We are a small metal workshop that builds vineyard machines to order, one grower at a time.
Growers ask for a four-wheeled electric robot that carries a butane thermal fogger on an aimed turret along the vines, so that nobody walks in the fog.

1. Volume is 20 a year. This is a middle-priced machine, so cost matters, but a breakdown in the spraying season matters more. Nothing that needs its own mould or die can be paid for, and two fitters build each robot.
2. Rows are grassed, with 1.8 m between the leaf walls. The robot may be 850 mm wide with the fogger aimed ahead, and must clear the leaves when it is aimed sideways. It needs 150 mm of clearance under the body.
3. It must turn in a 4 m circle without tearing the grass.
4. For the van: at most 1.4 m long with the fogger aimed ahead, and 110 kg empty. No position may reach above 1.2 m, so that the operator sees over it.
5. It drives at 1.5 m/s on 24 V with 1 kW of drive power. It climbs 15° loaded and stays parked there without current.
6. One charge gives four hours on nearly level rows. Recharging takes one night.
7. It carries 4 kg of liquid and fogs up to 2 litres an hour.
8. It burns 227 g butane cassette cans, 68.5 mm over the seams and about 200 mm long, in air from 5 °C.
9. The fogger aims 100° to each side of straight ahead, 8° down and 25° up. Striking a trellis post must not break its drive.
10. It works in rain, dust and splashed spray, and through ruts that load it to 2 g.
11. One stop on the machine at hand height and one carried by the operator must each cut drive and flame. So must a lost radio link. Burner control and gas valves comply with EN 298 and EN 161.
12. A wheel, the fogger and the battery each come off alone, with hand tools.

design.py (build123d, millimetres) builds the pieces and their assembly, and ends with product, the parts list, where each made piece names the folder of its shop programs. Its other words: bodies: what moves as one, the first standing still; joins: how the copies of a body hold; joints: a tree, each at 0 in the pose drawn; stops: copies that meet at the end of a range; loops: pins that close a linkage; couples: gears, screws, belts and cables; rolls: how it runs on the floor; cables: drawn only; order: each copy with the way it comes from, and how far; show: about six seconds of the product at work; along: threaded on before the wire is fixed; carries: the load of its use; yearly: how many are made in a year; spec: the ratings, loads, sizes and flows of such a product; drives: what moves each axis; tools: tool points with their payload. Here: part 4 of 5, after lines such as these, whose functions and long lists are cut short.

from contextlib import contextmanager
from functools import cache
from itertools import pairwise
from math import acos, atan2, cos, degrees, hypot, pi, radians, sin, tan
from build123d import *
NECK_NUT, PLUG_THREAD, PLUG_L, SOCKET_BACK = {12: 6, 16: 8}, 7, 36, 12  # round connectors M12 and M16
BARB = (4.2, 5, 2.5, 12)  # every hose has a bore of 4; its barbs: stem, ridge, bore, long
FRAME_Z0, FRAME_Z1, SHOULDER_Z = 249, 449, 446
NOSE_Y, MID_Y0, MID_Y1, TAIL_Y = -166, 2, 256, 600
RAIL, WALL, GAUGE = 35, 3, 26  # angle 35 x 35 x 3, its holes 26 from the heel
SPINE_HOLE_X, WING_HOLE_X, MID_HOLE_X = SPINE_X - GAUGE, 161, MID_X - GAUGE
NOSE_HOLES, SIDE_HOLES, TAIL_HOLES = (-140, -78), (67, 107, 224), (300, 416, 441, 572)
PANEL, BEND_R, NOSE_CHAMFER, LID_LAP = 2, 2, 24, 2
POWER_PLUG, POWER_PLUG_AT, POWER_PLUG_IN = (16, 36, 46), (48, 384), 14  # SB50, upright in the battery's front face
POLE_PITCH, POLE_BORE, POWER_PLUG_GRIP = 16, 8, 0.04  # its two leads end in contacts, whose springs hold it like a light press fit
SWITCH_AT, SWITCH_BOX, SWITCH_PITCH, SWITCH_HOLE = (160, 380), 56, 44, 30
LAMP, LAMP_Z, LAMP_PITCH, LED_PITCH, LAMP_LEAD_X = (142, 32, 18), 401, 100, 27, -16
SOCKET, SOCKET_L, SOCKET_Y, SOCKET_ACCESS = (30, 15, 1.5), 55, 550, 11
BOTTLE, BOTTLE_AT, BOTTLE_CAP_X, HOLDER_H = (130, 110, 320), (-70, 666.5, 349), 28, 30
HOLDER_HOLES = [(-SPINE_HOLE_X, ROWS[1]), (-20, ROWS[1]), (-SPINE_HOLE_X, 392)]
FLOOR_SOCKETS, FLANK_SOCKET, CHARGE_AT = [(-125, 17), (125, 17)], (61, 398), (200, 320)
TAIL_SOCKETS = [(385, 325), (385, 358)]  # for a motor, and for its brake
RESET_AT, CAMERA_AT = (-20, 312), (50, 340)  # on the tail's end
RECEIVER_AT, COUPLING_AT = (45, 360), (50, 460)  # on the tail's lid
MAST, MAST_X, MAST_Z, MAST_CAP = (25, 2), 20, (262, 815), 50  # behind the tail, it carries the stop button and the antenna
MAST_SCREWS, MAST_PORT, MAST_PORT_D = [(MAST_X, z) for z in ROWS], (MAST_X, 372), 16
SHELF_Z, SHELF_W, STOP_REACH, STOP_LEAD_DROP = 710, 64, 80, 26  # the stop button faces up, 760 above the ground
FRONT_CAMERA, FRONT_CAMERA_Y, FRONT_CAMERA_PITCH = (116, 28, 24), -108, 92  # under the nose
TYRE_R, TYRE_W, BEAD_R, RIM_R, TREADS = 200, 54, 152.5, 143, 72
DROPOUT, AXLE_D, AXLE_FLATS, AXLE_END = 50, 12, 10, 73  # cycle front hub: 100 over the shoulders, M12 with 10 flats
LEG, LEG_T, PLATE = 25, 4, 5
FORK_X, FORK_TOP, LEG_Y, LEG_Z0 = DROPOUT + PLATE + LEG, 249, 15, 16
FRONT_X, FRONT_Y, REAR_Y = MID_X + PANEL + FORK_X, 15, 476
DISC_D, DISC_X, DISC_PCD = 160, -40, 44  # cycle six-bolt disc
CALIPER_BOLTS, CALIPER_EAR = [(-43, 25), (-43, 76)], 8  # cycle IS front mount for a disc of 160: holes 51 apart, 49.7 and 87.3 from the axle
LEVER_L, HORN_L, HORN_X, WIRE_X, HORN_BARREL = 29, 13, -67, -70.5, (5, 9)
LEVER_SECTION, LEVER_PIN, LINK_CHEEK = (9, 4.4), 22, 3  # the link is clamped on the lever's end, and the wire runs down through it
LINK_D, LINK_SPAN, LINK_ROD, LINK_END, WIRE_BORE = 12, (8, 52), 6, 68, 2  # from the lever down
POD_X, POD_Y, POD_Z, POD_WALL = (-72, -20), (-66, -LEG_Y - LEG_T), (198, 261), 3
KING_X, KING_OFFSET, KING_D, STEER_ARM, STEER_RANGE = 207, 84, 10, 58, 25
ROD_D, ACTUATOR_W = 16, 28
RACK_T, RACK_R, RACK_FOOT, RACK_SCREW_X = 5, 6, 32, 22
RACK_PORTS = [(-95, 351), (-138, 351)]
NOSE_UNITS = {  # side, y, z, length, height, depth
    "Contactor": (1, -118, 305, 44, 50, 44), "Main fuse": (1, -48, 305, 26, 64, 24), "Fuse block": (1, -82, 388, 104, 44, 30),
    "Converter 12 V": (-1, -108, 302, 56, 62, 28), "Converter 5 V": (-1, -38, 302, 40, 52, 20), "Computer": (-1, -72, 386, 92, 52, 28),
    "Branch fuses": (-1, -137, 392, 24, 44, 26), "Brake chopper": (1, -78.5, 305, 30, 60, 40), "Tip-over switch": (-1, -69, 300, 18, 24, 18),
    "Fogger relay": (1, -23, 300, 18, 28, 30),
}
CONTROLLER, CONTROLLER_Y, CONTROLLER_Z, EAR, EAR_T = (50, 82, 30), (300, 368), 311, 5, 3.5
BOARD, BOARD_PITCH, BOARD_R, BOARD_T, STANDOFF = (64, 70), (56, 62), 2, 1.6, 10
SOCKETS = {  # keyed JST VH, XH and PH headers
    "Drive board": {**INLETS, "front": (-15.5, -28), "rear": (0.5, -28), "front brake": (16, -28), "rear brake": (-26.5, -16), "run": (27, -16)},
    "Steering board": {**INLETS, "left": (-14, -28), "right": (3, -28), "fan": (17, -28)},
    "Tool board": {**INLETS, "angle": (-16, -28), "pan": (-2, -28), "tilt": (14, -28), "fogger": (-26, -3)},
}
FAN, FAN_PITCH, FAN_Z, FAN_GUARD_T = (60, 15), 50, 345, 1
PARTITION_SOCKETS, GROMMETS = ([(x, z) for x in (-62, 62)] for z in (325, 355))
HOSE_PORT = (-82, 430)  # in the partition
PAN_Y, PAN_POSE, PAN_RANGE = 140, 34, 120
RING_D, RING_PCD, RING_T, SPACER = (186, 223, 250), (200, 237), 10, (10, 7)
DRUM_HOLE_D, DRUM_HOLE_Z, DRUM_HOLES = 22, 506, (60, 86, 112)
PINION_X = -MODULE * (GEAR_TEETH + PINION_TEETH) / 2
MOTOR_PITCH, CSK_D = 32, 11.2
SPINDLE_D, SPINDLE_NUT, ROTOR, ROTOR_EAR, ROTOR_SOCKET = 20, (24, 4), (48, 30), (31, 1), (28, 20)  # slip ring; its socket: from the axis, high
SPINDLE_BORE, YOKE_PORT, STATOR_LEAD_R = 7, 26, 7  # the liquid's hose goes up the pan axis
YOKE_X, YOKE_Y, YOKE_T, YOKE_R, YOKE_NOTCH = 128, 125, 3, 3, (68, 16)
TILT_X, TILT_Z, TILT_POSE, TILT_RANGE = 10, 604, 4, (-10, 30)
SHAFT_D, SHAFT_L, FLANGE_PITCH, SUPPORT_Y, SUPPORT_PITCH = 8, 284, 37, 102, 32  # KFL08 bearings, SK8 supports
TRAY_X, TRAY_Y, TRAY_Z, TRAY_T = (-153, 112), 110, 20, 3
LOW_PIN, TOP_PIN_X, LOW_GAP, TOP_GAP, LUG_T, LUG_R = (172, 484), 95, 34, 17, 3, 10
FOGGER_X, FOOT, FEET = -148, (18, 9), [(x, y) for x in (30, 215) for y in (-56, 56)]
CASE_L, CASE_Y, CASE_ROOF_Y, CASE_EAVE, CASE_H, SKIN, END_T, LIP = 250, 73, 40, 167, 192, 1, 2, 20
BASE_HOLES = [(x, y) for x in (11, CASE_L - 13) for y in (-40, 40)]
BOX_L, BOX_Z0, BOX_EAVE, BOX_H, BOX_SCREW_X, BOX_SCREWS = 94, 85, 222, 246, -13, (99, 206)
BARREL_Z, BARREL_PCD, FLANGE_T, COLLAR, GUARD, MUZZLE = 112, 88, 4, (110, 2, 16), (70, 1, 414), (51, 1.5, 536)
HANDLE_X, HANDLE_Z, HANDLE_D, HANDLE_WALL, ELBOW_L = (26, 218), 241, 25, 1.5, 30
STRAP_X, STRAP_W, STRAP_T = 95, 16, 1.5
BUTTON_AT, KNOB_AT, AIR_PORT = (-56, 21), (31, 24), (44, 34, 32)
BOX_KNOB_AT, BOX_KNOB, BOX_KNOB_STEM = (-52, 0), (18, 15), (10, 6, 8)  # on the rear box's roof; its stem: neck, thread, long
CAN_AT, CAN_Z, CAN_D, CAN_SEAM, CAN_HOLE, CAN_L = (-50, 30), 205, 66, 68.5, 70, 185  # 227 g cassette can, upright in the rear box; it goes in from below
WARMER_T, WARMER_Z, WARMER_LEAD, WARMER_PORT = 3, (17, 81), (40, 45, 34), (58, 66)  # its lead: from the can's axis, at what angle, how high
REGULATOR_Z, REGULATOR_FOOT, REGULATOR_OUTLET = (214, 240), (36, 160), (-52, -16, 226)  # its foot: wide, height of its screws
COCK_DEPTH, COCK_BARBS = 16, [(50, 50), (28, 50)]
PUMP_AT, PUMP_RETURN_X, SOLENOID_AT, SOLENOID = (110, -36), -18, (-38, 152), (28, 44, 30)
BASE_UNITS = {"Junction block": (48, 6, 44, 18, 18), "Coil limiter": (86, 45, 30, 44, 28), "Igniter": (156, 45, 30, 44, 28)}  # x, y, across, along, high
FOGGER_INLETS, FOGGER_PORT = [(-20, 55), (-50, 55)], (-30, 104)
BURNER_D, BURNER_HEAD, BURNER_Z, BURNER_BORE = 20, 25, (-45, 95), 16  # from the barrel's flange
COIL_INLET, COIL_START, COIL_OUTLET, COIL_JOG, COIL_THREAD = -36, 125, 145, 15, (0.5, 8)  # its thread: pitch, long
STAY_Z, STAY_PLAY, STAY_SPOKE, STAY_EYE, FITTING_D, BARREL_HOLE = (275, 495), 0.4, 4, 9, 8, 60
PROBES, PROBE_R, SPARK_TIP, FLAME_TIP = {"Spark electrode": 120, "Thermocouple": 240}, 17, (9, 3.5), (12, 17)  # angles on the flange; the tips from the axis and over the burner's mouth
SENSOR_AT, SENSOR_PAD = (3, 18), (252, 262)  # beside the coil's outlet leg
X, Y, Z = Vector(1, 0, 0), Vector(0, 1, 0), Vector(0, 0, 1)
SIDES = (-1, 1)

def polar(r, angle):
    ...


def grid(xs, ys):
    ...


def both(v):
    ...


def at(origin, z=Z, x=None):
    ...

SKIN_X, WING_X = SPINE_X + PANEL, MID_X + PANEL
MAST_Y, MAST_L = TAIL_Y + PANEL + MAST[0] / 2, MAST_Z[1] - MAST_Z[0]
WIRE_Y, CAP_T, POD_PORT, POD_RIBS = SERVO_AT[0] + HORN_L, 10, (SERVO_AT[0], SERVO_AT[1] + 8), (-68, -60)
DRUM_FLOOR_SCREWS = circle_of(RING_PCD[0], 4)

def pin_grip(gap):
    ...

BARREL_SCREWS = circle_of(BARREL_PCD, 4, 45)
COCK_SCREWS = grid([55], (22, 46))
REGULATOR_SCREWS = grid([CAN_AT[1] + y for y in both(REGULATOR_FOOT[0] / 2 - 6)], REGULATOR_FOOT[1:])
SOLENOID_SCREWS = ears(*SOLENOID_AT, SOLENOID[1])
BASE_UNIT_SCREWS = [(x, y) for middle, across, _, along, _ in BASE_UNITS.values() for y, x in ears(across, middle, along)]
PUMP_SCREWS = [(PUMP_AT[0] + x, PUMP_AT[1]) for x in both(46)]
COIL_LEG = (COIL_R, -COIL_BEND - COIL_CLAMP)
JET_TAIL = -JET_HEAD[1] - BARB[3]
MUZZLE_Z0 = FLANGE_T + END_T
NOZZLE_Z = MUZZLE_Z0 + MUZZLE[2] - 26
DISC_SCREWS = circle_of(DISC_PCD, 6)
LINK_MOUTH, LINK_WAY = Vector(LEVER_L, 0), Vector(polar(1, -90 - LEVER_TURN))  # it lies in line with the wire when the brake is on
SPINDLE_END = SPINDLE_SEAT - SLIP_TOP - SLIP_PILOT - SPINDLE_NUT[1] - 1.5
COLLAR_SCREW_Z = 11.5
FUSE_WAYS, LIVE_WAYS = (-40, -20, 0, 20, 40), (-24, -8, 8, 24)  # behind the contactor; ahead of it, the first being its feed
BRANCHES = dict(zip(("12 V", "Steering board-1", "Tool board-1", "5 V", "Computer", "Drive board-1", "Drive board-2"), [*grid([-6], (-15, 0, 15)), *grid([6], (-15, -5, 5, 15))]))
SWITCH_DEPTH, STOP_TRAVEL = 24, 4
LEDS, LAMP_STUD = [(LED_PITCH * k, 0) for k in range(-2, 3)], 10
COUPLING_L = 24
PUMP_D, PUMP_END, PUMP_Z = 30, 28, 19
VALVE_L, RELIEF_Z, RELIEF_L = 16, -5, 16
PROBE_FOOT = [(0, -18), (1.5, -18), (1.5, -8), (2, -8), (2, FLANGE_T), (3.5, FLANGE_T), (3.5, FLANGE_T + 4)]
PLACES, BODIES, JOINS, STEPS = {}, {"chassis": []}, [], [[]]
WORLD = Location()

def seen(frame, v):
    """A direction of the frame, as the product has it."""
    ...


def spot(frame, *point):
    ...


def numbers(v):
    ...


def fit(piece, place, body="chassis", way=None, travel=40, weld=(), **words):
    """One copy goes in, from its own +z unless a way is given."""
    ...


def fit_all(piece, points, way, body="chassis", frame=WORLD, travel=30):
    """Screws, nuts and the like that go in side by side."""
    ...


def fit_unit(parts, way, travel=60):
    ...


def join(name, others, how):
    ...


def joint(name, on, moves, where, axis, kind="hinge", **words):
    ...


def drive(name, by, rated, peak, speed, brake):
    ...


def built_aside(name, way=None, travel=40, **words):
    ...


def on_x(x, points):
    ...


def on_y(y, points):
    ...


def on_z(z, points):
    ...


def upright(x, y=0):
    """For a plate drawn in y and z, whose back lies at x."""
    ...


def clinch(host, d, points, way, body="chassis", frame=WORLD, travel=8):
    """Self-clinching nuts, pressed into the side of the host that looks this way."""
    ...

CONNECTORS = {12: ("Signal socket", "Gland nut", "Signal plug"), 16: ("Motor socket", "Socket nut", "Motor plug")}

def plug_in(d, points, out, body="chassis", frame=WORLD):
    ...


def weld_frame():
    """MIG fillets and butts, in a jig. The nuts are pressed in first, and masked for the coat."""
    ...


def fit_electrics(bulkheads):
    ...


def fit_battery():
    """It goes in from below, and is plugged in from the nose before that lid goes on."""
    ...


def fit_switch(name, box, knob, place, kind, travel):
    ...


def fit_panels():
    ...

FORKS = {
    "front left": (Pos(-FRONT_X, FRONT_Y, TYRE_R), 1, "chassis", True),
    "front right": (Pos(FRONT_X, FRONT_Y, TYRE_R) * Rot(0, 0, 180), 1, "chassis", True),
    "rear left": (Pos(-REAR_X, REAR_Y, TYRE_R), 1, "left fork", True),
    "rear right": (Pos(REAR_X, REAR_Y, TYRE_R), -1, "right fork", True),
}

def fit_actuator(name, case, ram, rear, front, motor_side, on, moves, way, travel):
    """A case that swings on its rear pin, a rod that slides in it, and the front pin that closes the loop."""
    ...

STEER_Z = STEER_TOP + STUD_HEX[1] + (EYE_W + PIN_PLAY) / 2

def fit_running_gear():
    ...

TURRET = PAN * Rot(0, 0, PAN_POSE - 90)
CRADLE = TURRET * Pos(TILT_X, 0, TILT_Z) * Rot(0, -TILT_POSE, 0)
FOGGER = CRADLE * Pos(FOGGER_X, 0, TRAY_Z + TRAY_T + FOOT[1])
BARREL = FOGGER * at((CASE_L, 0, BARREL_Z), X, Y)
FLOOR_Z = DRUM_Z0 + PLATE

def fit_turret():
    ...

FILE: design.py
def build_fogger():
    body, ahead, left, up = "cradle", *(seen(FOGGER, v) for v in (X, Y, Z))
    case = fit("Fogger case", FOGGER, body)
    doubler = fit("Handle doubler", FOGGER * Pos(0, 0, CASE_H - SKIN - WALL), body, -up, weld=[case])  # TIG tacks inside
    with built_aside("front plate", ahead, 40):
        plate = fit("Front plate", FOGGER, body, weld=[case, doubler])
        clinch(plate, 4, on_z(-END_T, BARREL_SCREWS), -Z, body, BARREL)
        clinch(plate, 4, on_z(2 * END_T, BASE_HOLES[2:]), Z, body, FOGGER)
    with built_aside("back plate", -ahead, 40):
        plate = fit("Back plate", FOGGER, body, weld=[case, doubler])
        clinch(plate, 4, on_x(0, SOLENOID_SCREWS + REGULATOR_SCREWS), X, body, FOGGER)
        clinch(plate, 4, on_z(2 * END_T, BASE_HOLES[:2]), Z, body, FOGGER)
        for side in SIDES:
            clinch(plate, 4, on_y(side * (CASE_Y - SKIN - END_T), grid([BOX_SCREW_X], BOX_SCREWS)), -side * Y, body, FOGGER)
    fit_all("Port grommet", on_x(0, [FOGGER_PORT]), -X, body, FOGGER)
    fit_all("Grommet", on_x(0, [WARMER_PORT]), -X, body, FOGGER)
    (lead, hose), from_below = on_x(-END_T, FOGGER_INLETS), [numbers(ahead * 45), numbers(up * -80)]
    fit("Motor socket", FOGGER * at(lead, -X), body, path=from_below)
    fit_all("Socket nut", [lead], -X, body, FOGGER)
    fit("Hose coupling", FOGGER * at(hose, -X), body)
    fit("Gland nut", FOGGER * at(Vector(hose) + X * END_T, X), body, path=from_below)
    with built_aside("handle", up, 30):
        grip = fit("Handle tube", FOGGER * at((HANDLE_X[0] + ELBOW_L, 0, HANDLE_Z), X), body)
        for x, way in zip(HANDLE_X, (X, -X)):
            elbow = fit("Handle elbow", FOGGER * at((x, 0, CASE_H), Z, way), body, seen(FOGGER, -way))
            join(elbow, [grip], "glue")
            join(elbow, fit_all("Insert M5x8", [(x, 0, CASE_H)], -Z, body, FOGGER), "press")  # set with heat
    fit_all("Button screw M5x12", on_z(CASE_H - SKIN - WALL, grid(HANDLE_X, [0])), -Z, body, FOGGER)
    with built_aside("barrel", ahead, 100):
        flange = fit("Barrel flange", BARREL, body)
        fit("Burner", BARREL, body, travel=60, weld=[flange])  # TIG
        fit("Collar", BARREL * Pos(0, 0, FLANGE_T), body, travel=110, weld=[flange])
        for piece, a in PROBES.items():
            fit(piece, BARREL * Rot(0, 0, a) * Pos(PROBE_R, 0, 0), body, ahead, 130)
        fit_all("Nut M4", [(*polar(PROBE_R, a), 0) for a in PROBES.values()], -Z, body, BARREL)
        with built_aside("vaporiser", ahead, 160):
            coil = fit("Coil", BARREL, body)
            leg = Rot(0, 0, degrees(atan2(-COIL_LEG[1], COIL_LEG[0])))
            fit("Coil stay", BARREL * Pos(0, 0, STAY_Z[0]) * leg, body, seen(BARREL * leg, -X), weld=[coil])  # TIG tacks
            fit("Coil stay", BARREL * Pos(0, 0, STAY_Z[1]) * leg, body, ahead, weld=[coil])
            fit("Coil sensor", BARREL * Pos(*SENSOR_AT, 0), body, seen(BARREL, -X), weld=[coil])
            fit("Nozzle", BARREL * Pos(0, 0, NOZZLE_Z), body)  # with thread sealant for 400 C
        join(fit("Coil fitting", BARREL * Pos(*COIL_LEG, 0), body, -ahead, 50), [coil], "crimp")  # the ring of each compression fitting
        fit_all("Nut M4", [(*SENSOR_AT, 0)], -Z, body, BARREL)
        fit("Gas jet", BARREL * Pos(0, 0, BURNER_Z[0]), body, -ahead)  # with gas thread sealant
    with built_aside("muzzle", ahead, 560):
        muzzle = fit("Muzzle tube", BARREL * Pos(0, 0, MUZZLE_Z0), body)
        fit("Muzzle flange", BARREL * Pos(0, 0, FLANGE_T), body, -ahead, weld=[muzzle])
    with built_aside("guard", ahead, 560):
        guard = fit("Guard", BARREL * Pos(0, 0, MUZZLE_Z0 + END_T) * Rot(0, 0, 270), body)
        fit("Guard flange", BARREL * Pos(0, 0, MUZZLE_Z0), body, -ahead, weld=[guard])
        fit("Guard ring", BARREL * Pos(0, 0, GUARD[2] + MUZZLE_Z0), body, weld=[guard])
    fit_all("Cap screw M4x12", on_z(MUZZLE_Z0 + END_T, BARREL_SCREWS), Z, body, BARREL)
    join(fit("Check valve", BARREL * Pos(*COIL_LEG, COIL_INLET), body, -ahead), [coil], "crimp")
    fit("Ignition button", FOGGER * at((CASE_L, *BUTTON_AT), X), body)
    fit_all("Gland nut", [(CASE_L - END_T, *BUTTON_AT)], -X, body, FOGGER)
    fit("Gas cock", FOGGER * at((CASE_L - END_T, 0, 0), X, Y), body, -ahead)
    fit_all("Button screw M4x8", on_x(CASE_L, COCK_SCREWS), X, body, FOGGER)
    fit("Gas solenoid", FOGGER * at((-END_T, *SOLENOID_AT), -X, -Y), body)
    regulator = fit("Regulator", FOGGER, body, -ahead)
    fit_all("Cap screw M4x8", on_x(-END_T - EAR_T, SOLENOID_SCREWS + REGULATOR_SCREWS), -X, body, FOGGER)
    with built_aside("rear box", -ahead, 110):
        box = fit("Rear box", FOGGER, body)
        fit("Rear box end", FOGGER, body, -ahead, 110, weld=[box])
    for side in SIDES:
        fit_all("Button screw M4x6", on_y(side * CASE_Y, grid([BOX_SCREW_X], BOX_SCREWS)), side * Y, body, FOGGER)
    fit("Regulator knob", FOGGER * Pos(*BOX_KNOB_AT, REGULATOR_Z[1]), body)
    with built_aside("fogger base", -up, 70):
        base = fit("Fogger base", FOGGER, body)
        clinch(base, 5, on_z(END_T, FEET), Z, body, FOGGER)
        clinch(base, 4, on_z(0, PUMP_SCREWS + BASE_UNIT_SCREWS), -Z, body, FOGGER)
        fit("Pump", FOGGER * Pos(*PUMP_AT, END_T), body)
        fit_all("Cap screw M4x8", on_z(END_T + 3, PUMP_SCREWS), Z, body, FOGGER)
        for piece, (x, y, *_) in BASE_UNITS.items():
            fit(piece, FOGGER * at((x, y, END_T), Z, Y), body)
        fit_all("Cap screw M4x8", on_z(END_T + EAR_T, BASE_UNIT_SCREWS), Z, body, FOGGER)
    fit_all("Button screw M4x6", on_z(0, BASE_HOLES), -Z, body, FOGGER)
    fit_all("Fogger foot", on_z(0, FEET), -Z, body, FOGGER)
    with built_aside("tray", -up, 40):
        tray = fit("Tray", CRADLE * Pos(0, 0, TRAY_Z), body)
        for y in (-TOP_GAP / 2, TOP_GAP / 2 + LUG_T):
            fit("Tray lug", CRADLE * at((TOP_PIN_X, y, 0), -Y, X), body, -up, weld=[tray])
        supports = [fit("Shaft support", CRADLE * at((0, y, 0), -Y, X), body, -up) for y in both(SUPPORT_Y)]
        feet = grid(both(SUPPORT_PITCH / 2), both(SUPPORT_Y))
        fit_all("Cap screw M5x16", on_z(TRAY_Z + TRAY_T, feet), Z, body, CRADLE)
        fit_all("Locknut M5", on_z(TRAY_Z - 6, feet), -Z, body, CRADLE)
    fit_all("Cap screw M5x16", on_z(-FOOT[1] - TRAY_T, FEET), -Z, body, FOGGER)
    join(fit("Fogger strap", FOGGER * upright(STRAP_X), body, in_place="wound"), [case, tray], "tie")  # drawn tight by a buckle
    return supports, regulator


def fit_cradle():
    left = seen(TURRET, Y)
    with built_aside("fogger", Z, 80):
        supports, regulator = build_fogger()
    shaft = fit("Tilt shaft", CRADLE * at((0, -SHAFT_L / 2, 0), Y), "cradle", travel=300)
    join(shaft, supports, "clamp")
    for side in SIDES:
        place = TURRET * at((TILT_X, side * YOKE_Y, TILT_Z), side * Y, X)
        collar = place * Rot(0, 0, 90)
        fit_unit([("Flange bearing", place, "turret"), ("Bearing collar", collar, "cradle")], side * left, 30)
        fit("Set screw M3x3", collar * at((SHAFT_D / 2 + 3, 0, COLLAR_SCREW_Z), X), "cradle", travel=12)
        fit_all("Cap screw M4x10", on_z(4, grid(both(FLANGE_PITCH / 2), [0])), Z, "turret", place)
    joint("tilt", "turret", "cradle", CRADLE.position, -left, range=[a - TILT_POSE for a in TILT_RANGE])
    low, top = TURRET * Pos(LOW_PIN[0], 0, LOW_PIN[1]), CRADLE * Pos(TOP_PIN_X, 0, 0)
    out = left.cross(top.position - low.position).normalized()
    actuator = fit_actuator("tilt", "Tilt actuator", "Tilt rod", low.position, top.position, -out, "turret", "cradle", seen(CRADLE, X), 120)
    drive("tilt", actuator, 15, 18, 8, True)  # 270 N on an arm of 69 at the least; the brake is the self-locking screw
    for piece, frame, gap, body in (("Long clevis pin", low, LOW_GAP, "turret"), ("Short clevis pin", top, TOP_GAP, "cradle")):
        place = frame * at((0, -pin_grip(gap) / 2, 0), Y, Z)
        fit(piece, place, body, -left, 55)
        fit("E-clip", place * Pos(0, 0, pin_grip(gap) + 0.025), body, seen(place, -X), 14)
    plug_in(16, on_x(-END_T, FOGGER_INLETS[:1]), -X, "cradle", FOGGER)
    can = fit("Gas can", FOGGER * Pos(*CAN_AT, CAN_Z), "cradle", path=[numbers(seen(FOGGER, v)) for v in (Z * -130, X * -160, Z * 300)])
    join(can, [regulator], "clamp")  # a bayonet, which turns the can's pick-up toward the muzzle
    join(fit("Can warmer", FOGGER * Pos(*CAN_AT, 0), "cradle", in_place="wound"), [can], "tie")  # closed by hook and loop


def fit_mast():
    """Its leads have slack in the wheel bay: with its two screws out it is laid aside, and the tail's lid slides off."""
    foot = Pos(MAST_X, MAST_Y, 0)
    with built_aside("mast", Y, 40):
        mast = fit("Mast", foot * Pos(0, 0, MAST_Z[0]))
        fit("Mast shelf", foot * Pos(0, 0, SHELF_Z), travel=120, weld=[mast])
        fit("Mast cap", foot * Pos(0, 0, MAST_Z[1]), weld=[mast])
        fit("Grommet", foot * at((MAST[0] / 2 - MAST[1], 0, SHELF_Z - STOP_LEAD_DROP), X), travel=8)
        fit("Antenna", foot * Pos(0, 0, MAST_Z[1] + PLATE))
        fit_switch("stop button", "Stop box", "Stop button", foot * Pos(STOP_REACH, 0, SHELF_Z + PLATE), "slide", [-STOP_TRAVEL, 0])
    fit_all("Cap screw M6x12", on_y(TAIL_Y + PANEL + MAST[1], MAST_SCREWS), Y)


def close_up():
    fit("Nose lid", Pos(0, 0, FRAME_Z1), way=-Y, travel=190)
    fit_all("Cap screw M6x10", on_z(FRAME_Z1 + PANEL, grid(both(SPINE_HOLE_X), NOSE_HOLES)), Z)
    with built_aside("tail lid", path=[[0, 50, 0], [0, 0, 40]]):  # both lids slide in under the seal
        fit("Tail lid", Pos(0, 0, FRAME_Z1))
        fit("Stop receiver", Pos(*RECEIVER_AT, FRAME_Z1 + PANEL))
        fit("Hose coupling", Pos(*COUPLING_AT, FRAME_Z1 + PANEL))
        fit_all("Gland nut", on_z(FRAME_Z1, [RECEIVER_AT, COUPLING_AT]), -Z)
    fit_all("Cap screw M6x10", on_z(FRAME_Z1 + PANEL, grid(both(SPINE_HOLE_X), TAIL_HOLES[2:3])), Z)
    for x in both(SPINE_HOLE_X):
        fit("Tail socket", at((x, SOCKET_Y, FRAME_Z1 + PANEL + SOCKET[1] / 2), Y, X), way=Z)
    for piece, z in (("Socket sleeve", SOCKET[2]), ("Cap screw M6x25", SOCKET[1])):
        fit_all(piece, on_z(FRAME_Z1 + PANEL + z, grid(both(SPINE_HOLE_X), TAIL_HOLES[3:])), Z)
    fit_mast()
    holder = fit("Bottle holder", Pos(*BOTTLE_AT), way=Y)
    fit_all("Cap screw M6x12", on_y(TAIL_Y + 2 * PANEL, HOLDER_HOLES), Y)
    cap = Pos(*BOTTLE_AT) * Pos(BOTTLE_CAP_X, 0, BOTTLE[2] + 14)
    join(fit("Bottle", Pos(*BOTTLE_AT), travel=120), [holder], "rests")  # the elastic cord keeps it there
    fit("Bottle cap", cap, travel=340)


fit_electrics(weld_frame())
fit_panels()
fit_running_gear()
fit_turret()
fit_battery()
close_up()
fit_cradle()


# ---- Cables and hoses
# 25.6 V: battery with its own 100 A fuse, plug, 80 A fuse, isolator, contactor, fuse block, in 16 mm2; the block's negative bus returns to the battery.
#   Behind the contactor, 20 A each, 2 x 2.5 mm2: four motor controllers (17 A; three phases and five Hall wires to each hub, through a plug) and the 12 V converter.
#   On the same bus, in 10 mm2: the brake chopper, which works from that bus alone and holds it at 30 V whenever the battery can't take the motors' current.
#   The controllers' brakes are set to 18 N m a wheel: 540 W and 115 J from full speed, of the chopper's 900 W and 2 kJ.
#   Ahead of the contactor, on the block's second bus: the 5 V converter, 5 A; the charging socket, 10 A; the contactor's coil and the stop receiver, 2 A.
# Stop: the coil lies in series with the stop button, the stop receiver, the tip-over switch and the contactor's own holding contact, so only the reset button closes it again.
#   The receiver opens when the operator strikes his transmitter's button, or its signal is lost for 0.2 s. The gas valves fall shut with the 12 V.
#   The fogger relay's coil lies in parallel with the contactor's: it cuts the tool board's 12 V at once, whatever the braking motors feed back.
#   The run loop goes from the drive boards' 5 V inlet through the second contacts of button, receiver and contactor, and back to both boards.
#   When it opens, or the supply fails, each board's transistors close the throttles and the controllers' brake inputs, and its processor turns the servos.
#   Each board has 5 F in reserve for that, behind an ideal diode: two servos at 1.2 A take 0.9 As, and after droop, cells and diode still have 4.4 V.
#   The brakes stay on until the reserve is full, and go on when the bus falls silent.
# Brakes: the horn only winds up the link's spring, 60 N and 4 N/mm. Its 90 N hold 65 N m a wheel, and 49 with 0.3 of the pads gone; the tyre slips at 45.
#   The horn never needs more than 1 N m. Each servo reports its angle and load, and at each start the motors push against the brakes with 25 N m: one that fails bars driving.
# 12 V, 20 A, from the converter through the branch fuses: lamp 0.4 A (fuse 1 A), steering board (7.5 A, 2 x 1 mm2) and tool board (10 A, 2 x 1.5 mm2).
#   Steering board: two H-bridges, 3 A each (fuses 3 A), to the actuators, with their potentiometers; fan 0.15 A (fuse 0.5 A).
#   Tool board, all through the slip ring, in cores of 0.5 mm2: H-bridge, 2 A (fuse 3 A), to the tilt actuator, with its potentiometer; stepper driver, limited to 1.5 A,
#   to the pan motor; and in one lead to the fogger, which is dead until it is switched (fuse 7 A): pump 1.3 A; burner control 1.3 A and can warmer 3.3 A, on doubled cores
#   and behind the coil limiter's contact; flame contact, ignition button, coil temperature.
#   The slip ring's own sensor gives the pan angle, whatever the clutch has slipped.
#   The burner control alone works the spark and both gas valves, and locks out unless the thermocouple proves the flame. The spark returns through the case.
#   At 0.3 bar the jet passes 0.09 g/s, 4.2 kW, and a can lasts 41 minutes. Boiling that off takes 35 W of the warmer's 40, and the can need only stay above 9 C.
#   The pump meters, and only while the flame contact is closed: it starts with the coil at 150 C and holds it at 220, with up to 8.5 strokes a second.
#   Those are 2 litres an hour, which take 1.45 kW to boil. The board shuts the burner when a dry coil reaches 280 C, and the limiter, by itself, at 320.
# 5 V, 15 A, from a converter ahead of the contactor through the branch fuses: computer 2 A (fuse 3 A; two cameras, antenna) and two drive boards (7.5 A each, 2 x 1 mm2).
#   Drive board: throttle, reverse, brake input and two Hall lines of two controllers; two brake servos of 2.5 A.
# One RS-485 bus runs from the computer through the four boards.

CABLES, RED, SHEATH, GREY, HOSE, LIQUID = [], "#b3201a rubber", "black rubber", "#77797d rubber", "#e2702a rubber", "#e4e2d8 rubber"
LOW_LANE, HIGH_LANE, GAP_X, GAP_Y = 431, 440, 164, 32  # over, beside and ahead of the battery


def on(copy, *points):
    """Points of a cable's way, in that copy's coordinates."""
    piece, number = copy.rsplit("-", 1)
    body = next(body for body, copies in BODIES.items() if copy in copies)
    return [(body, spot(PLACES[piece][int(number) - 1], *p)) for p in points]


def via(*points, body="chassis", frame=WORLD):
    return [(body, spot(frame, *p)) for p in points]


def in_turret(*points):
    return via(*points, body="turret", frame=TURRET)


def in_fogger(*points):
    return via(*points, body="cradle", frame=FOGGER)


def leaving(copy, x, y, z, reach=26):
    return on(copy, (x, y, z), (x, y, z + reach))


def socket(board, name, reach=34):
    return leaving(board, *SOCKETS[board.rsplit("-", 1)[0]][name], BOARD_T, reach)


def terminal(unit, x, y, reach=26):
    return leaving(f"{unit}-1", x, y, NOSE_UNITS[unit][5], reach)


def post(unit, x, y, reach=26):
    """A terminal on the fogger's base."""
    return leaving(f"{unit}-1", x, y, BASE_UNITS[unit][4], reach)


def plug(d, number, reach=20):
    return leaving(f"{CONNECTORS[d][2]}-{number}", 0, 0, PLUG_L, reach)


def behind(d, number, reach=16):
    """The lead of a panel's socket."""
    return leaving(f"{CONNECTORS[d][0]}-{number}", 0, 0, -PANEL - SOCKET_BACK, -reach)


def branch(name, reach):
    return terminal("Branch fuses", *BRANCHES[name], reach)


def lane(front, rear=None):
    """Through the notches of both bulkheads; a cable that changes sides lies on top."""
    if rear is None:
        return via((front, -16, LOW_LANE), (front, MID_Y1 + 14, LOW_LANE))
    return via((front, -16, HIGH_LANE), (front, 24, HIGH_LANE), (rear, 110, HIGH_LANE), (rear, MID_Y1 + 4, HIGH_LANE))


def cable(d, finish, marks, bend=None):
    """Straight from mark to mark, with each corner rounded to four diameters, or as far as its legs allow."""
    legs = [b - a for (_, a), (_, b) in pairwise(marks)]
    ways = [leg.normalized() for leg in legs]
    wanted = [0, *((bend or 4 * d) * tan(radians(a.get_angle(b)) / 2) for a, b in pairwise(ways)), 0]
    room = [min(1, (leg.length - 1) / (a + b + 1e-6)) for leg, (a, b) in zip(legs, pairwise(wanted))]
    through = [(*marks[0], ways[0])]
    for (body, corner), reach, shares, (before, after) in zip(marks[1:], wanted[1:], pairwise(room), pairwise(ways)):
        reach *= min(shares)
        through += [(body, corner - before * reach, before), (body, corner + after * reach, after)] if reach > 0.5 else [(body, corner, after)]
    through.append((*marks[-1], ways[-1]))
    CABLES.append({"d": d, "finish": finish, "through": [[body, numbers(p), numbers(way)] for body, p, way in through]})


def wire_supply():
    switch_y, switch_z = SWITCH_AT
    minus, plus = (leaving("Battery plug-1", 0, dz, 0, POWER_PLUG[2] + reach) for dz, reach in zip(both(POLE_PITCH / 2), (16, 40)))
    feed, back = ([(-GAP_X, switch_y + dy, switch_z), (-WING_X, switch_y + dy, switch_z)] for dy in both(6))
    cable(7, RED, plus + via((68, -48, 350)) + terminal("Main fuse", 0, 18, 36)[::-1])
    cable(7, RED, terminal("Main fuse", 0, -18, 34) + via((60, GAP_Y, 308), (-GAP_X, GAP_Y, 308), *feed))
    cable(7, RED, terminal("Contactor", 0, -12, 34) + via((79, GAP_Y, 345), (-GAP_X, GAP_Y, 345), (-GAP_X, 90, 400), *back))
    cable(7, RED, terminal("Contactor", 0, 12, 30) + terminal("Fuse block", -40, -10, 44)[::-1])
    cable(7, SHEATH, minus + on("Fuse block-1", (40, -10, NOSE_UNITS["Fuse block"][5] + 3.5)))
    for side, finish in zip(SIDES, (RED, SHEATH)):
        cable(5.5, finish, terminal("Brake chopper", 7 * side, 20, 22) + terminal("Fuse block", 37 * side, -10, 24)[::-1])
    feed, small, coil, charge = LIVE_WAYS
    cable(4, RED, terminal("Contactor", 4, -12, 18) + terminal("Fuse block", feed, -10, 32)[::-1])
    cable(4, SHEATH, terminal("Fuse block", small, -10, 20) + via((54, *RACK_PORTS[1]), (-22, *RACK_PORTS[1]), (-22, -52, 346), (-11, -52, 328)))
    cable(4, SHEATH, terminal("Fuse block", coil, -10, 22) + via((34, -112, 348), (34, -112, 330)))
    cable(5, SHEATH, terminal("Fuse block", charge, -10, 42) + via((74, GAP_Y, 358), (GAP_X - 4, GAP_Y, 358)) + on("Charging socket-1", (0, 0, -30), (0, 0, -9)))
    cable(5, SHEATH, terminal("Fuse block", 0, 10) + via((57, *RACK_PORTS[0]), (-20, *RACK_PORTS[0]), (-20, -94, 333)))
    cable(5, SHEATH, terminal("Converter 12 V", 20, 20, 24) + branch("12 V", 26)[::-1])
    cable(5, SHEATH, terminal("Converter 5 V", 12, 16, 40) + branch("5 V", 34)[::-1])
    cable(3.5, SHEATH, via(*((LAMP_LEAD_X, y, LAMP_Z) for y in (NOSE_UNITS["Branch fuses"][1] - NOSE_UNITS["Branch fuses"][3] / 2, NOSE_Y - PANEL))))
    cable(3.5, SHEATH, branch("Computer", 18) + terminal("Computer", 20, -16, 16)[::-1])
    for board, d, reach, lanes in (("Steering board-1", 5, 30, (-40,)), ("Drive board-1", 4, 28, (-33,)), ("Drive board-2", 4, 20, (-33, 47))):
        cable(d, SHEATH, branch(board, reach) + via((-52, -70, 424)) + lane(*lanes) + socket(board, "supply")[::-1])
    cable(5, SHEATH, branch("Tool board-1", 24) + via((-52, -70, 424), (-46, -6, 410), (-46, -6, 330), (44, -6, 330)) + terminal("Fogger relay", 0, 7, 12)[::-1])
    cable(5, SHEATH, terminal("Fogger relay", 0, -7, 20) + lane(58, 40) + socket("Tool board-1", "supply")[::-1])
    cable(3, GREY, via((26, -98, 330), (26, -98, 341), (22, -23, 341), (22, -23, 314)))  # from the contactor's coil to the relay's


def up_mast(dx, lean):
    """From the partition's right grommet through the tail's end, and up past the mast's screw. dx: beside the grommets' middles."""
    (right, high), (x, z) = GROMMETS[1], MAST_PORT
    return via((right + dx, 400, 420), (right + dx, 400, high), (right + dx, 500, high), (x + dx, 560, z), (x + dx, MAST_Y + 4, z), (x + lean, MAST_Y + 4, z + 36))


def wire_stops():
    (left, high), level = GROMMETS[0], SHELF_Z - STOP_LEAD_DROP
    box = via((MAST_X - 7, MAST_Y, level - 40), (MAST_X - 7, MAST_Y, level)) + leaving("Stop box-1", 0, 0, 0, level - SHELF_Z - PLATE)[::-1]
    cable(4, GREY, via((20, -104, 330), (20, -104, 350), (26, -18, 350)) + lane(26, 58) + up_mast(-2, -7) + box)
    cable(4, GREY, via((26, -110, 330), (26, -110, 356), (38, -18, 356)) + lane(38, 52) + via((52, 320, 418)) + leaving("Stop receiver-1", 0, 0, -9, -24)[::-1])
    _, y, z, _, _, depth = NOSE_UNITS["Tip-over switch"]
    cable(3, GREY, via((32, -102, 330), (32, -102, 350), (32, -4, 350), (-34, -4, 350), (-34, y, 345), (-34, y, z), (-RACK_T / 2 - depth, y, z)))
    reset = via((left - 2, 300, 424), (left - 2, 400, 424), (left - 2, 400, high), (left - 2, 500, high)) + leaving("Reset button-1", 0, 0, -9, -30)[::-1]
    cable(3, GREY, via((9, -102, 330), (9, -102, 352), (9, -6, 352), (-8, -6, 400), (-8, -6, HIGH_LANE)) + lane(-8, -60)[1:] + reset)
    for board, y, x in (("Drive board-1", -108, -14), ("Drive board-2", -114, 40)):
        cable(3, GREY, via((14, y, 330), (14, y, 343), (14, -6, 343), (x, -6, 400), (x, -6, LOW_LANE)) + lane(x)[1:] + socket(board, "run", 44)[::-1])


def wire_signals():
    cable(3.5, GREY, terminal("Computer", -10, 16, 20) + lane(-27) + socket("Drive board-1", "bus in")[::-1])
    cable(3.5, GREY, socket("Drive board-1", "bus out", 48) + socket("Steering board-1", "bus in", 48)[::-1])
    cable(3.5, GREY, socket("Steering board-1", "bus out", 24) + via((-34, 414, 425), (34, 414, 425)) + socket("Drive board-2", "bus in", 24)[::-1])
    cable(3.5, GREY, socket("Drive board-2", "bus out", 48) + socket("Tool board-1", "bus in", 48)[::-1])
    left, high = GROMMETS[0]
    camera = [p for y in (TAIL_Y - 34, TAIL_Y + PANEL - 9) for p in on_y(y, [CAMERA_AT])]
    cable(3.5, GREY, terminal("Computer", 10, 16, 20) + lane(-21) + via((left + 2, 300, 420), (left + 2, 400, 420), (left + 2, 400, high), (left + 2, 500, high), *camera))
    cable(3.5, GREY, terminal("Computer", 36, -16, 16) + leaving("Front camera-1", -FRONT_CAMERA_PITCH / 2, 0, 9)[::-1])
    cable(3, SHEATH, terminal("Computer", 30, 16, 20) + lane(-20, 62) + up_mast(2.5, 7) + via((MAST_X + 7, MAST_Y + 4, MAST_Z[1] - 60)) + leaving("Antenna-1", 0, 0, -9, -24)[::-1])
    cable(3, SHEATH, socket("Steering board-1", "fan", 26) + via((-36, 390, 398), (-22, 416, 398), (-22, 416, FAN_Z + FAN[0] / 2)))
    for k, (side, name, across) in enumerate(((-1, "left", []), (1, "right", [(-50, 414, 388), (46, 414, 388), (54, 394, 362)])), 1):
        cable(5, SHEATH, socket("Steering board-1", name, 46) + via(*across) + behind(12, k)[::-1])
        cable(5, SHEATH, plug(12, k + 4) + via(*((side * 47, REAR_Y + STEER_ARM + 15, z) for z in (345, STEER_Z + ACTUATOR_W / 2)), body=f"{name} steering actuator"))


def wire_wheels():
    for side, board, (front, rear), ways in ((-1, "Drive board-1", (1, 2), (-40, -20)), (1, "Drive board-2", (3, 4), (20, 40))):
        front, rear, top = f"Motor controller-{front}", f"Motor controller-{rear}", CONTROLLER[2]
        for controller, name, way, x in ((front, "front", ways[0], 54), (rear, "rear", ways[1], 61)):
            cable(6, SHEATH, terminal("Fuse block", way, 10, 30) + via((61, way - 82, 441)) + (lane(x) if side > 0 else lane(x - 28, -x))[1 if side > 0 else 0:] + leaving(controller, 0, -20, top, 40)[::-1])
            cable(3.5, GREY, socket(board, name, 40) + leaving(controller, 0, 30, top, 18)[::-1])
        k, (x, y) = 1 + (side > 0), FLOOR_SOCKETS[side > 0]
        cable(6, SHEATH, leaving(front, -13 * side, 10, top, 34) + via((side * 47, MID_Y1 + 26, LOW_LANE), (side * 47, y, LOW_LANE), (x, y, 395)) + behind(16, k)[::-1])
        cable(6, SHEATH, plug(16, k, 24) + via((side * 160, FRONT_Y, 179), (side * 174, FRONT_Y, TYRE_R), (side * (FRONT_X - AXLE_END), FRONT_Y, TYRE_R)))
        y, z = TAIL_SOCKETS[0]
        cable(6, SHEATH, via((side * (RACK_T / 2 + top), y, z)) + behind(16, k + 2)[:1])
    cable(6, SHEATH, plug(16, 3, 53) + via((-215, y + 12, 255), (-160, y + 45, 215)) + on("Hub axle-3", *((0, 0, AXLE_END + reach) for reach in (53, 0))), 45)
    front, top = -LEG_Y - LEG_T - 4, FORK_TOP - LEG / 2  # the right one leaves its hub on the outer side, and is tied up the leg and along the bar
    round_fork = [(20, -110, 225), (20, front, top), (FORK_X - 10, front, top), (FORK_X - 10, front, 90), (AXLE_END + 24, front, 40), (AXLE_END + 24, 0, 0), (AXLE_END, 0, 0)]
    cable(6, SHEATH, plug(16, 4, 45) + via((200, y - 20, 395)) + via(*round_fork, body="right fork", frame=FORKS["rear right"][0]))
    port = [(POD_X[1] + reach, *POD_PORT) for reach in (14, -5)]
    cable(5, SHEATH, socket("Drive board-1", "rear brake", 40) + behind(12, 3, 26)[::-1])
    cable(6, SHEATH, plug(12, 1, 16) + via((-190, 405, 385)) + on("Brake housing-3", (70, -26, 236), (30, -26, 237), *port))
    cable(5, SHEATH, socket("Drive board-2", "rear brake", 40) + behind(12, 5, 26)[::-1])
    cable(6, SHEATH, plug(12, 2, 22) + via((172, y, 425)) + on("Brake housing-4", (-60, -92, POD_PORT[1]), (6, -92, POD_PORT[1]), (6, *POD_PORT), port[1]))
    cable(5, SHEATH, socket("Drive board-2", "front brake", 40) + via((33, MID_Y1 + 26, LOW_LANE), (33, 110, LOW_LANE), (GAP_X - 6, 110, LOW_LANE)) + behind(12, 6, 18)[::-1])
    cable(6, SHEATH, plug(12, 4, 18) + on("Brake housing-2", (20, *POD_PORT), port[1]))
    cable(5, SHEATH, socket("Drive board-1", "front brake", 27) + via((-57, MID_Y1 + 14, LOW_LANE), (-57, 110, LOW_LANE), (6 - GAP_X, 110, LOW_LANE)) + behind(12, 4, 18)[::-1])
    cable(6, SHEATH, plug(12, 3, 18) + on("Brake housing-1", (20, 34, 260), (20, -34, 260), *port))  # over the fork's bar, and tied to it
    for k in (1, 2, 3, 4):
        cable(1.6, "steel", on(f"Servo horn-{k}", (HORN_L, 0, WIRE_X - HORN_X)) + on(f"Spring link-{k}", LINK_MOUTH - LINK_WAY * 6) + on(f"Link rod-{k}", (0, 0, LINK_END)))


def leaving_pump(side, reach=22):
    return on("Pump-1", *((side * (PUMP_END + BARB[3] + x), 0, PUMP_Z) for x in (0, reach)))


def wire_turret():
    for name, d, finish, x, angle in (("tilt", 5, SHEATH, 26, -120), ("pan", 5, GREY, 20, -60), ("angle", 3.5, GREY, 14, 0), ("fogger", 6, SHEATH, 8, 60)):
        stator = leaving("Slip ring stator-1", *polar(STATOR_LEAD_R, angle), SPINDLE_END, LOW_LANE - 3 - FLOOR_Z - SPINDLE_END)
        cable(d, finish, socket("Tool board-1", name, 46) + via((x + 20, MID_Y1 + 6, HIGH_LANE), (x, 215, LOW_LANE - 3)) + stator[::-1])
    hole, level = (lambda r: (*polar(r, -DRUM_HOLES[0]), DRUM_HOLE_Z - 2)), FLOOR_Z + ROTOR_SOCKET[1]
    cable(5, SHEATH, plug(12, 7) + in_turret(hole(126), (108, -66, 494)) + on("Tilt actuator-1", (23, 24, 40), (23, 24, ACTUATOR_W / 2)))
    cable(5, GREY, in_turret((0, ROTOR[0] / 2, level), (0, 88, level), (PINION_X, 84, level), (PINION_X, 62, level)))
    rise = in_turret((0, STATOR_LEAD_R, FLOOR_Z + ROTOR[1]), (0, STATOR_LEAD_R, 560), (-90, STATOR_LEAD_R, 550))
    cable(7, SHEATH, rise + in_fogger((-72, FOGGER_INLETS[0][0], -32)) + plug(16, 5, 28)[::-1])


def through_port(dy, dz, *xs):
    return in_fogger(*((x, FOGGER_PORT[0] + dy, FOGGER_PORT[1] + dz) for x in xs))


def wire_fogger():
    cable(7, SHEATH, behind(16, 5, 6) + post("Junction block", -14, 0, 35)[::-1])
    for finish, dy in zip((RED, SHEATH), both(2.5)):
        cable(2, finish, leaving("Pump-1", -13, dy, PUMP_Z + PUMP_D / 2 + 6) + post("Junction block", dy, -2, 50)[::-1])
    cable(3, GREY, in_fogger((CASE_L - 9, *BUTTON_AT), (196, *BUTTON_AT), (170, -62, 84)) + post("Junction block", 0, 2, 64)[::-1])
    cable(4, GREY, post("Junction block", 14, 0, 34) + post("Coil limiter", -7, 12, 24)[::-1])
    cable(4, GREY, post("Coil limiter", -7, -12) + post("Igniter", -7, 12)[::-1])
    r, angle, top = WARMER_LEAD
    warmer = leaving("Can warmer-1", *polar(r, angle), top, WARMER_PORT[1] - top)
    cable(4, SHEATH, post("Coil limiter", 7, 12, 36) + in_fogger((20, *WARMER_PORT)) + warmer[::-1])
    cable(3, GREY, post("Igniter", 7, 12, 50) + through_port(2, 5, 20, -20) + in_fogger((-20, FOGGER_PORT[0] + 2, SOLENOID_AT[1] - SOLENOID[1] / 2)))
    for piece, d, finish, reach, end in (("Thermocouple", 2.5, "steel", 34, post("Igniter", -7, -12, 44)), ("Spark electrode", 4, RED, 64, post("Igniter", 7, -12, 96)),
                                         ("Coil sensor", 2.5, "steel", 30, post("Coil limiter", 7, -12, 110) + in_fogger((170, 20, 142)))):
        cable(d, finish, leaving(f"{piece}-1", 0, 0, PROBE_FOOT[0][1], -reach) + end[::-1])

def lay_hoses():
    """Butane: regulator, both valves, cock, jet. Liquid: bottle, tail, pan axis, pump, check valve, coil; what the relief valve passes goes back to the pump's inlet side."""
    barbs = BARB[3]
    inlet, outlet = (leaving("Gas solenoid-1", 0, y, SOLENOID[2] + barbs, 26) for y in (12, -12))
    cock_in, cock_out = (leaving("Gas cock-1", *p, -COCK_DEPTH - barbs, -reach) for p, reach in zip(COCK_BARBS, (26, 40)))
    x, y, z = REGULATOR_OUTLET
    cable(6, HOSE, in_fogger((x, y - barbs, z), (x, y - barbs - 24, z), (x - 22, y - barbs - 20, 195)) + inlet[::-1])
    cable(6, HOSE, outlet + through_port(-2, -4, -70, 40) + in_fogger((110, -20, 156), (194, 44, 156)) + cock_in[::-1])
    cable(6, HOSE, cock_out + in_fogger((150, 44, BARREL_Z)) + leaving("Gas jet-1", 0, 0, JET_TAIL, -37)[::-1])
    down_mast = via((-20, 584, SHELF_Z + 28), (-16, 584, 660), (MAST_X, TAIL_Y - 2, 600), (MAST_X, TAIL_Y - 2, 516))  # tied to the mast, clear of the fogger's sweep
    cable(6, LIQUID, leaving("Bottle cap-1", 0, 0, 3 + barbs, 40) + down_mast + leaving("Hose coupling-1", 0, 0, COUPLING_L + barbs, 29)[::-1])
    x, z = HOSE_PORT
    bay = via((-40, 490, 410), (x, 462, z), (x, 310, z), (-42, MID_Y1 + 6, HIGH_LANE), (-12, 215, HIGH_LANE), (-10, 185, LOW_LANE - 3), (0, PAN_Y, LOW_LANE - 3), (0, PAN_Y, FLOOR_Z))
    turret = in_turret((0, 0, 560), (-90, -6, 550)) + in_fogger((-76, FOGGER_INLETS[1][0], -32))  # the pan only twists it, over the 130 that it runs free on the axis
    cable(6, LIQUID, leaving("Hose coupling-1", 0, 0, -9 - barbs, -26) + bay + turret + leaving("Hose coupling-2", 0, 0, COUPLING_L + barbs, 38)[::-1])
    cable(6, LIQUID, leaving("Hose coupling-2", 0, 0, -9 - barbs, -18) + leaving_pump(-1)[::-1])
    cable(6, LIQUID, leaving_pump(1, 32) + in_fogger((CASE_L - 100, -46, 70), (CASE_L - 110, 4, 94)) + leaving("Check valve-1", 0, 0, -VALVE_L - barbs, -26)[::-1])
    back = on("Pump-1", *((PUMP_RETURN_X, PUMP_D / 2 + 1 + barbs + reach, PUMP_Z) for reach in (22, 0)))
    cable(6, LIQUID, on("Check valve-1", *((0, -RELIEF_L - barbs - reach, RELIEF_Z) for reach in (0, 45))) + back)


def tie_bottle():
    x0, x1, y0, y1 = (BOTTLE_AT[k] + s * (BOTTLE[k] / 2 + 2.6) for k in (0, 1) for s in SIDES)
    z = FRAME_Z1 + PANEL + SOCKET[1] / 2
    cable(5, "#2446a8 fabric", via((-SPINE_HOLE_X - 12, y0 - 1.6, z), (x0, y0, 495), (x0, y1, 515), (x1 + 20, y1, 505), (SPINE_HOLE_X + 14, 640, z), (SPINE_HOLE_X + 14, SOCKET_Y + SOCKET_L, z)), 28)


wire_supply()
wire_stops()
wire_signals()
wire_wheels()
wire_turret()
wire_fogger()
lay_hoses()
tie_bottle()

# ---- What each piece is

YELLOW, GOLD, ZINC, BLACK = "#f5a800 paint", "#cf9c2e paint", "zinc steel", "black plastic"
S235, DC01, STAINLESS, ALLOY_SHEET, FREE_CUTTING = "mild steel S235", "steel DC01", "stainless steel 304", "aluminium 5052-H32", "free-cutting steel 11SMnPb30"
MADE = [
    (S235, YELLOW, "Side rail, Nose rail, Tail rail, Deck cleat, Front bulkhead, Rear bulkhead, End plate, Partition, Fork post, Steering post, Tail tie, Actuator anchor"),
    (DC01, YELLOW, "Floor, Battery tray, Belly plate, Nose shell, Nose lid, Left side cover, Right side cover, Left tail side, Right tail side, Tail end, Tail lid"),
    (S235, YELLOW, "Deck, Tail socket, Fork bar, Fork leg, Outer leg, Bolted leg, Leg rib, Fork foot, Leg stiffener, Upper lug, Steering arm"),
    ("wear steel 450 HB", YELLOW, "Axle plate, Caliper plate"),
    (S235, YELLOW, "Drum wall, Drum floor, Drum lug, Yoke, Yoke lug, Tray, Tray lug"),
    (S235, "#8d959d paint", "Bracket plate, Bracket arm, Bracket web"),
    (DC01, "black paint", "Bottle holder"),
    (S235, "black paint", "Mast, Mast shelf, Mast cap"),
    (DC01, GOLD, "Fogger case, Front plate, Back plate, Fogger base, Rear box, Rear box end, Handle doubler, Guard, Guard flange, Guard ring"),  # silicone paint, for 600 C
    (STAINLESS, "stainless steel", "Barrel flange, Muzzle flange, Collar, Burner, Coil, Coil stay"),
    (STAINLESS, "chrome", "Muzzle tube"),
    ("stainless steel 303", "stainless steel", "Kingpin"),
    ("stainless steel 420", "stainless steel", "Tilt shaft"),
    (FREE_CUTTING, ZINC, "Long clevis pin, Short clevis pin"),
    ("steel C45", ZINC, "Pivot stud"),
    ("steel C45", "blackened steel", "Pan gear, Pan pinion"),
    ("phosphor bronze", "bronze", "Kingpin bush, Friction plate"),
    ("brass C360", "brass", "Gas jet, Nozzle, Slip hub"),
    (ALLOY_SHEET, "aluminium", "Power rack, Drive rack"),
    ("aluminium 6061-T6", "aluminium", "Spacer, Deck spacer, Socket sleeve"),
    ("aluminium 6061-T6", "#dcdfe3 paint", "Handle tube"),
    ("acetal (POM)", BLACK, "Fogger foot"),
    ("PA12", "#1b2030 plastic", "Brake housing, Brake cap"),
    ("PA12", BLACK, "Handle elbow"),
    ("rubber EPDM", "black rubber", "Battery pad"),
    ("foam", "black rubber", "Deck seal, Belly seal"),  # closed-cell EPDM, self-adhesive
    ("FR4", "green plastic", "Drive board, Steering board, Tool board"),
]


def thread(d, pitch, start, end, male=False):
    return {"male": male, "d": d, "pitch": pitch, "from": list(start), "to": list(end)}


def tapped(d, points, z0, z1):
    return [thread(d, {4: 0.7, 5: 0.8}[d], (*p, z0), (*p, z1)) for p in points]


NECK = [thread(12, 1.5, (0, 0, 0), (0, 0, -9), True)]
PIN_NECK, PLUG_COLLAR = ({d: [thread(d, 1.5, (0, 0, 0), (0, 0, PLUG_THREAD + (NECK_NUT[d] if male else 1)), male)] for d in NECK_NUT} for male in (True, False))
PROBE_NECK = [thread(4, 0.7, (0, 0, 2), (0, 0, -8), True)]
ROTOR_NECK = [thread(12, 1.5, *((*polar(ROTOR_SOCKET[0] + r, -DRUM_HOLES[0]), ROTOR_SOCKET[1]) for r in (0, PLUG_THREAD)), True)]
WHEEL = "hub motor wheel 16 inch, 24 V 250 W, planetary gearbox 5:1 without freewheel, 40 N m peak, Hall sensors, IP54"
BOUGHT = {  # what it is sold as: {piece: (finish, material, grams, threads)}
    WHEEL: {
        "Hub axle": ("blackened steel", "steel", 140, [thread(AXLE_D, 1.75, (0, 0, s * DROPOUT), (0, 0, s * AXLE_END), True) for s in SIDES]),
        "Hub stator": ("copper", "steel", 820), "Hall board": ("green plastic", "FR4", 15), "Hub rotor": ("steel", "steel", 560),
        "Planet carrier": ("white plastic", "PA6", 210), "Ring gear": ("steel", "steel", 200),
        "Hub shell": ("#26282c paint", "aluminium", 480, tapped(5, DISC_SCREWS, DISC_X, DISC_X + 9.5)), "Hub cover": ("#26282c paint", "aluminium", 160),
        "Bearing inner ring": ("steel", "steel", 10), "Bearing outer ring": ("steel", "steel", 20),
        "Laced rim": ("aluminium", "aluminium", 720), "Tyre": ("#3a3736 rubber", "rubber", 750), "Inner tube": ("black rubber", "rubber", 160),
    },
    "cycle brake disc 160, six-bolt": {"Brake disc": ("stainless steel", "stainless steel", 130)},
    "mechanical disc caliper with return spring, IS front mount for a disc of 160": {
        "Caliper": ("black paint", "aluminium", 140, [thread(6, 1, (-DROPOUT, *p), (7 - DROPOUT, *p)) for p in CALIPER_BOLTS]), "Caliper lever": ("steel", "steel", 25)},
    "serial bus servo 25 kg cm at 5 V 2.5 A, for 4 to 6 V, reporting angle and load, with horn and wire clamp": {"Brake servo": (BLACK, "plastic", 60), "Servo horn": ("aluminium", "aluminium", 5)},
    "cable overtravel link, preloaded to 60 N, 4 N/mm over 14, with lever clamp M4 and barrel adjuster": {
        "Spring link": ("blackened steel", "steel", 28, tapped(4, [(LEVER_PIN, 0)], LEVER_SECTION[1] / 2, LEVER_SECTION[1] / 2 + LINK_CHEEK)), "Link rod": ("blackened steel", "steel", 5)},
    "linear actuator 12 V 3 A, 750 N moving and 2500 N at rest, stroke 50, self-locking lead screw, potentiometer, end switches": {
        "Steering actuator": ("aluminium", "aluminium", 620), "Steering rod": ("stainless steel", "stainless steel", 110)},
    "linear actuator 12 V 2 A, 270 N, stroke 65, 122 closed, self-locking lead screw, potentiometer, end switches": {
        "Tilt actuator": ("aluminium", "aluminium", 430), "Tilt rod": ("stainless steel", "stainless steel", 80)},
    "turntable ball bearing 250 x 186": {"Outer ring": ("aluminium", "aluminium", 280), "Inner ring": ("aluminium", "aluminium", 330, tapped(5, DRUM_FLOOR_SCREWS, RING_T + 1, 1))},
    "stepper motor NEMA 17, 0.5 N m, 12 V 1.5 A, with self-locking worm gearbox 17:1, 3 N m": {
        "Pan motor": ("black paint", "steel", 560, tapped(4, grid(both(MOTOR_PITCH / 2), both(MOTOR_PITCH / 2)), 0, 9)), "Pan motor shaft": ("steel", "steel", 20)},
    "parallel key DIN 6885 A 3 x 3 x 14": {"Key": ("steel", "steel", 1)},
    "nested wave spring 54.5 x 65, 5 free, 730 N at its fitted 2": {"Wave spring": ("blackened steel", "steel", 12)},
    "through-bore slip ring, bore 7, 18 ways of 3 A, with absolute angle sensor 5 V, spindle M20": {
        "Slip ring stator": ("aluminium", "aluminium", 60, [thread(SPINDLE_D, 1.5, (0, 0, SPINDLE_END + 8), (0, 0, SPINDLE_END), True)]), "Slip ring rotor": (BLACK, "plastic", 90, ROTOR_NECK)},
    "flat nut M20 x 1.5, 24 across, 4 high": {"Spindle nut": ("brass", "brass", 5, [thread(SPINDLE_D, 1.5, (0, 0, 0), (0, 0, SPINDLE_NUT[1]))])},
    "flange bearing KFL08 with set screws": {"Flange bearing": ("zinc", "zinc", 25), "Bearing collar": ("steel", "steel", 8, [thread(3, 0.5, (6, 0, COLLAR_SCREW_Z), (4, 0, COLLAR_SCREW_Z))])},
    "shaft support SK8 with clamp screw": {"Shaft support": ("aluminium", "aluminium", 24)},
    "LiFePO4 battery 25.6 V 80 Ah with BMS protection, thermistor, fuse 100 A and socket SB50": {"Battery": ("#23324a plastic", "plastic", 19000)},
    "battery plug SB50 with contacts for 16 mm2, 120 A": {"Battery plug": ("#b3201a plastic", "plastic", 40)},
    "webbing strap 25 with buckle": {"Battery strap": ("black fabric", "fabric", 50)},
    "webbing strap 16 with buckle": {"Fogger strap": ("black fabric", "fabric", 25)},
    "contactor 24 V 100 A with two auxiliary make contacts": {"Contactor": (BLACK, "plastic", 300)},
    "fuse holder with MIDI fuse 80 A": {"Main fuse": (BLACK, "plastic", 60)},
    "fuse block 8-way 100 A with two positive buses and a negative bus": {"Fuse block": (BLACK, "plastic", 220)},
    "fuse block for six mini blade fuses, on two buses of 20 A": {"Branch fuses": (BLACK, "plastic", 50)},
    "DC converter 24 V to 12 V 20 A": {"Converter 12 V": ("aluminium", "aluminium", 240)},
    "DC converter 24 V to 5 V 15 A": {"Converter 5 V": ("aluminium", "aluminium", 90)},
    "single-board Linux computer 5 V 10 W with satellite receiver and radio, in a finned case": {"Computer": ("black paint", "aluminium", 240)},
    "brushless motor controller 24 V 17 A with current limit, reverse input and regenerative brake input": {"Motor controller": ("aluminium", "aluminium", 200)},
    "brake chopper (shunt regulator) for a 24 V bus, self-powered, clamps at 30 V, with its resistor of 1 ohm, 900 W and 2 kJ a pulse": {"Brake chopper": ("aluminium", "aluminium", 190)},
    "tip-over switch 24 V 2 A, damped, opens at 45 degrees in any direction": {"Tip-over switch": (BLACK, "plastic", 30)},
    "relay with coil 24 V and one make contact 15 A, on a screwed base": {"Fogger relay": (BLACK, "plastic", 40)},
    "radio emergency stop receiver 24 V, fail-safe, two break contacts 2 A, panel mount, with its hand transmitter": {"Stop receiver": (BLACK, "plastic", 90, NECK)},
    "battery isolator switch 100 A, surface mount": {"Isolator": ("#1d2a3c plastic", "plastic", 150), "Isolator knob": ("#d8281e plastic", "plastic", 15)},
    "latching emergency stop switch 24 V 6 A, two break contacts, surface mount": {"Stop box": ("yellow plastic", "plastic", 70), "Stop button": ("#d8281e plastic", "plastic", 15)},
    "light bar with five LEDs, 12 V 5 W, on two M4 studs": {"Lamp": ("aluminium", "aluminium", 170, [thread(4, 0.7, (x, 0, 0), (x, 0, -LAMP_STUD), True) for x in both(LAMP_PITCH / 2)])},
    "fan 60 x 15, 12 V 1.5 W": {"Fan": (BLACK, "plastic", 35)},
    "finger guard for a fan 60": {"Fan guard": (ZINC, "steel", 10)},
    "USB camera 5 V with laser range sensor, panel mount": {"Camera": (BLACK, "plastic", 45, NECK)},
    "USB stereo camera 5 V with laser range sensor, on two necks M12": {
        "Front camera": (BLACK, "plastic", 110, [thread(12, 1.5, (x, 0, 0), (x, 0, 9), True) for x in both(FRONT_CAMERA_PITCH / 2)])},
    "panel socket M16, 3 x 20 A and 5 signals, IP67": {"Motor socket": (BLACK, "plastic", 14, PIN_NECK[16])},
    "cable plug M16, 3 x 20 A and 5 signals, IP67": {"Motor plug": (BLACK, "plastic", 18, PLUG_COLLAR[16])},
    "panel socket M12, 6 x 4 A, IP67": {"Signal socket": (BLACK, "plastic", 8, PIN_NECK[12])},
    "cable plug M12, 6 x 4 A, IP67": {"Signal plug": (BLACK, "plastic", 10, PLUG_COLLAR[12])},
    "filter mat 30 x 96 x 5 with a self-adhesive rim": {"Air filter": ("#3a3736 fabric", "foam", 1)},
    "satellite and radio antenna, panel mount": {"Antenna": (BLACK, "plastic", 50, NECK)},
    "charging socket 29.2 V 10 A with cap, panel mount": {"Charging socket": (BLACK, "plastic", 14, NECK)},
    "push button 12 V 2 A, panel mount": {"Ignition button": ("#d8281e plastic", "plastic", 8, NECK)},
    "reset push button 24 V 2 A, panel mount": {"Reset button": ("#2446a8 plastic", "plastic", 8, NECK)},
    "bulkhead quick coupling with shut-off, for hose of 4 bore": {"Hose coupling": ("white plastic", "PP", 12, NECK)},
    "canister 4 litres": {"Bottle": ("#eef0f4 plastic", "HDPE", 220, [thread(36, 3, (BOTTLE_CAP_X, 0, BOTTLE[2] + 2), (BOTTLE_CAP_X, 0, BOTTLE[2] + 14), True)])},
    "vented canister cap with dip tube and strainer": {"Bottle cap": (BLACK, "PP", 25, [thread(36, 3, (0, 0, -11), (0, 0, 0))])},
    "solenoid dosing pump 12 V 1.3 A, 0.065 ml a stroke, to 20 strokes a second and 3 bar, with a return port on its inlet side": {"Pump": ("steel", "stainless steel", 220)},
    "check valve with relief valve 5 bar and compression fitting for 4 tube": {"Check valve": ("brass", "brass", 20)},
    "bored-through compression fitting M8 x 1 for 4 tube, with graphite ring": {
        "Coil fitting": ("stainless steel", "stainless steel", 10, [thread(FITTING_D, 1, (0, 0, 0), (0, 0, FLANGE_T), True)])},
    "butane cassette can 227 g": {"Gas can": ("#b8261e paint", "steel", 340)},
    "heater band 12 V 40 W, a fabric strap with hook and loop, with thermostat 25 C and thermal fuse 55 C behind it": {"Can warmer": ("black fabric", "fabric", 50)},
    "butane regulator 0.3 bar with overpressure cut-off and bayonet clip for cassette cans": {
        "Regulator": ("zinc", "zinc", 210, [thread(BOX_KNOB_STEM[1], 1, (*BOX_KNOB_AT, REGULATOR_Z[1]), (*BOX_KNOB_AT, REGULATOR_Z[1] - BOX_KNOB_STEM[2] - 3))])},
    "regulator knob 18 with stem M6": {"Regulator knob": ("grey plastic", "plastic", 8, [thread(BOX_KNOB_STEM[1], 1, (0, 0, 0), (0, 0, -BOX_KNOB_STEM[2]), True)])},
    "gas cock with knob, panel mount, for hose of 4 bore": {"Gas cock": (BLACK, "brass", 90, tapped(4, COCK_SCREWS, 0, -9))},
    "double gas solenoid valve to EN 161, 12 V 0.8 A, two normally closed seats in series": {"Gas solenoid": ("chrome", "brass", 130)},
    "automatic burner control to EN 298, 12 V 0.5 A, with spark igniter, thermocouple input, flame contact and lock-out": {"Igniter": ("aluminium", "plastic", 50)},
    "safety temperature limiter to EN 14597, 12 V, for a type K sensor, latches open at 320 C, contact 8 A, output 0 to 5 V": {"Coil limiter": ("grey plastic", "plastic", 60)},
    "sheathed type K thermocouple with weld pad for 4 tube, M4": {"Coil sensor": ("stainless steel", "stainless steel", 16, PROBE_NECK)},
    "junction block 8-way 10 A": {"Junction block": ("grey plastic", "plastic", 25)},
    "cranked spark electrode M4": {"Spark electrode": ("white", "ceramic", 10, PROBE_NECK)},
    "cranked flame thermocouple, sheath for 1100 C, M4": {"Thermocouple": ("steel", "stainless steel", 10, PROBE_NECK)},
    "grommet for a 12.5 hole in 2 sheet": {"Grommet": ("black rubber", "rubber", 1)},
    "grommet for a 26 hole in 3 sheet": {"Yoke grommet": ("black rubber", "rubber", 1)},
    "split grommet for a 16 hole in a wall of 3, cable 6": {"Split grommet": ("black rubber", "rubber", 1)},
    "grommet for a 12.5 hole in 5 sheet": {"Rack grommet": ("black rubber", "rubber", 1)},
    "clip-on edge trim for 3 sheet": {"Front edge trim": ("black rubber", "rubber", 6)},
    "clip-on edge trim for 6 sheet": {"Rear edge trim": ("black rubber", "rubber", 7)},
    "grommet for a 22 hole in 2 sheet": {"Port grommet": ("black rubber", "rubber", 1)},
}
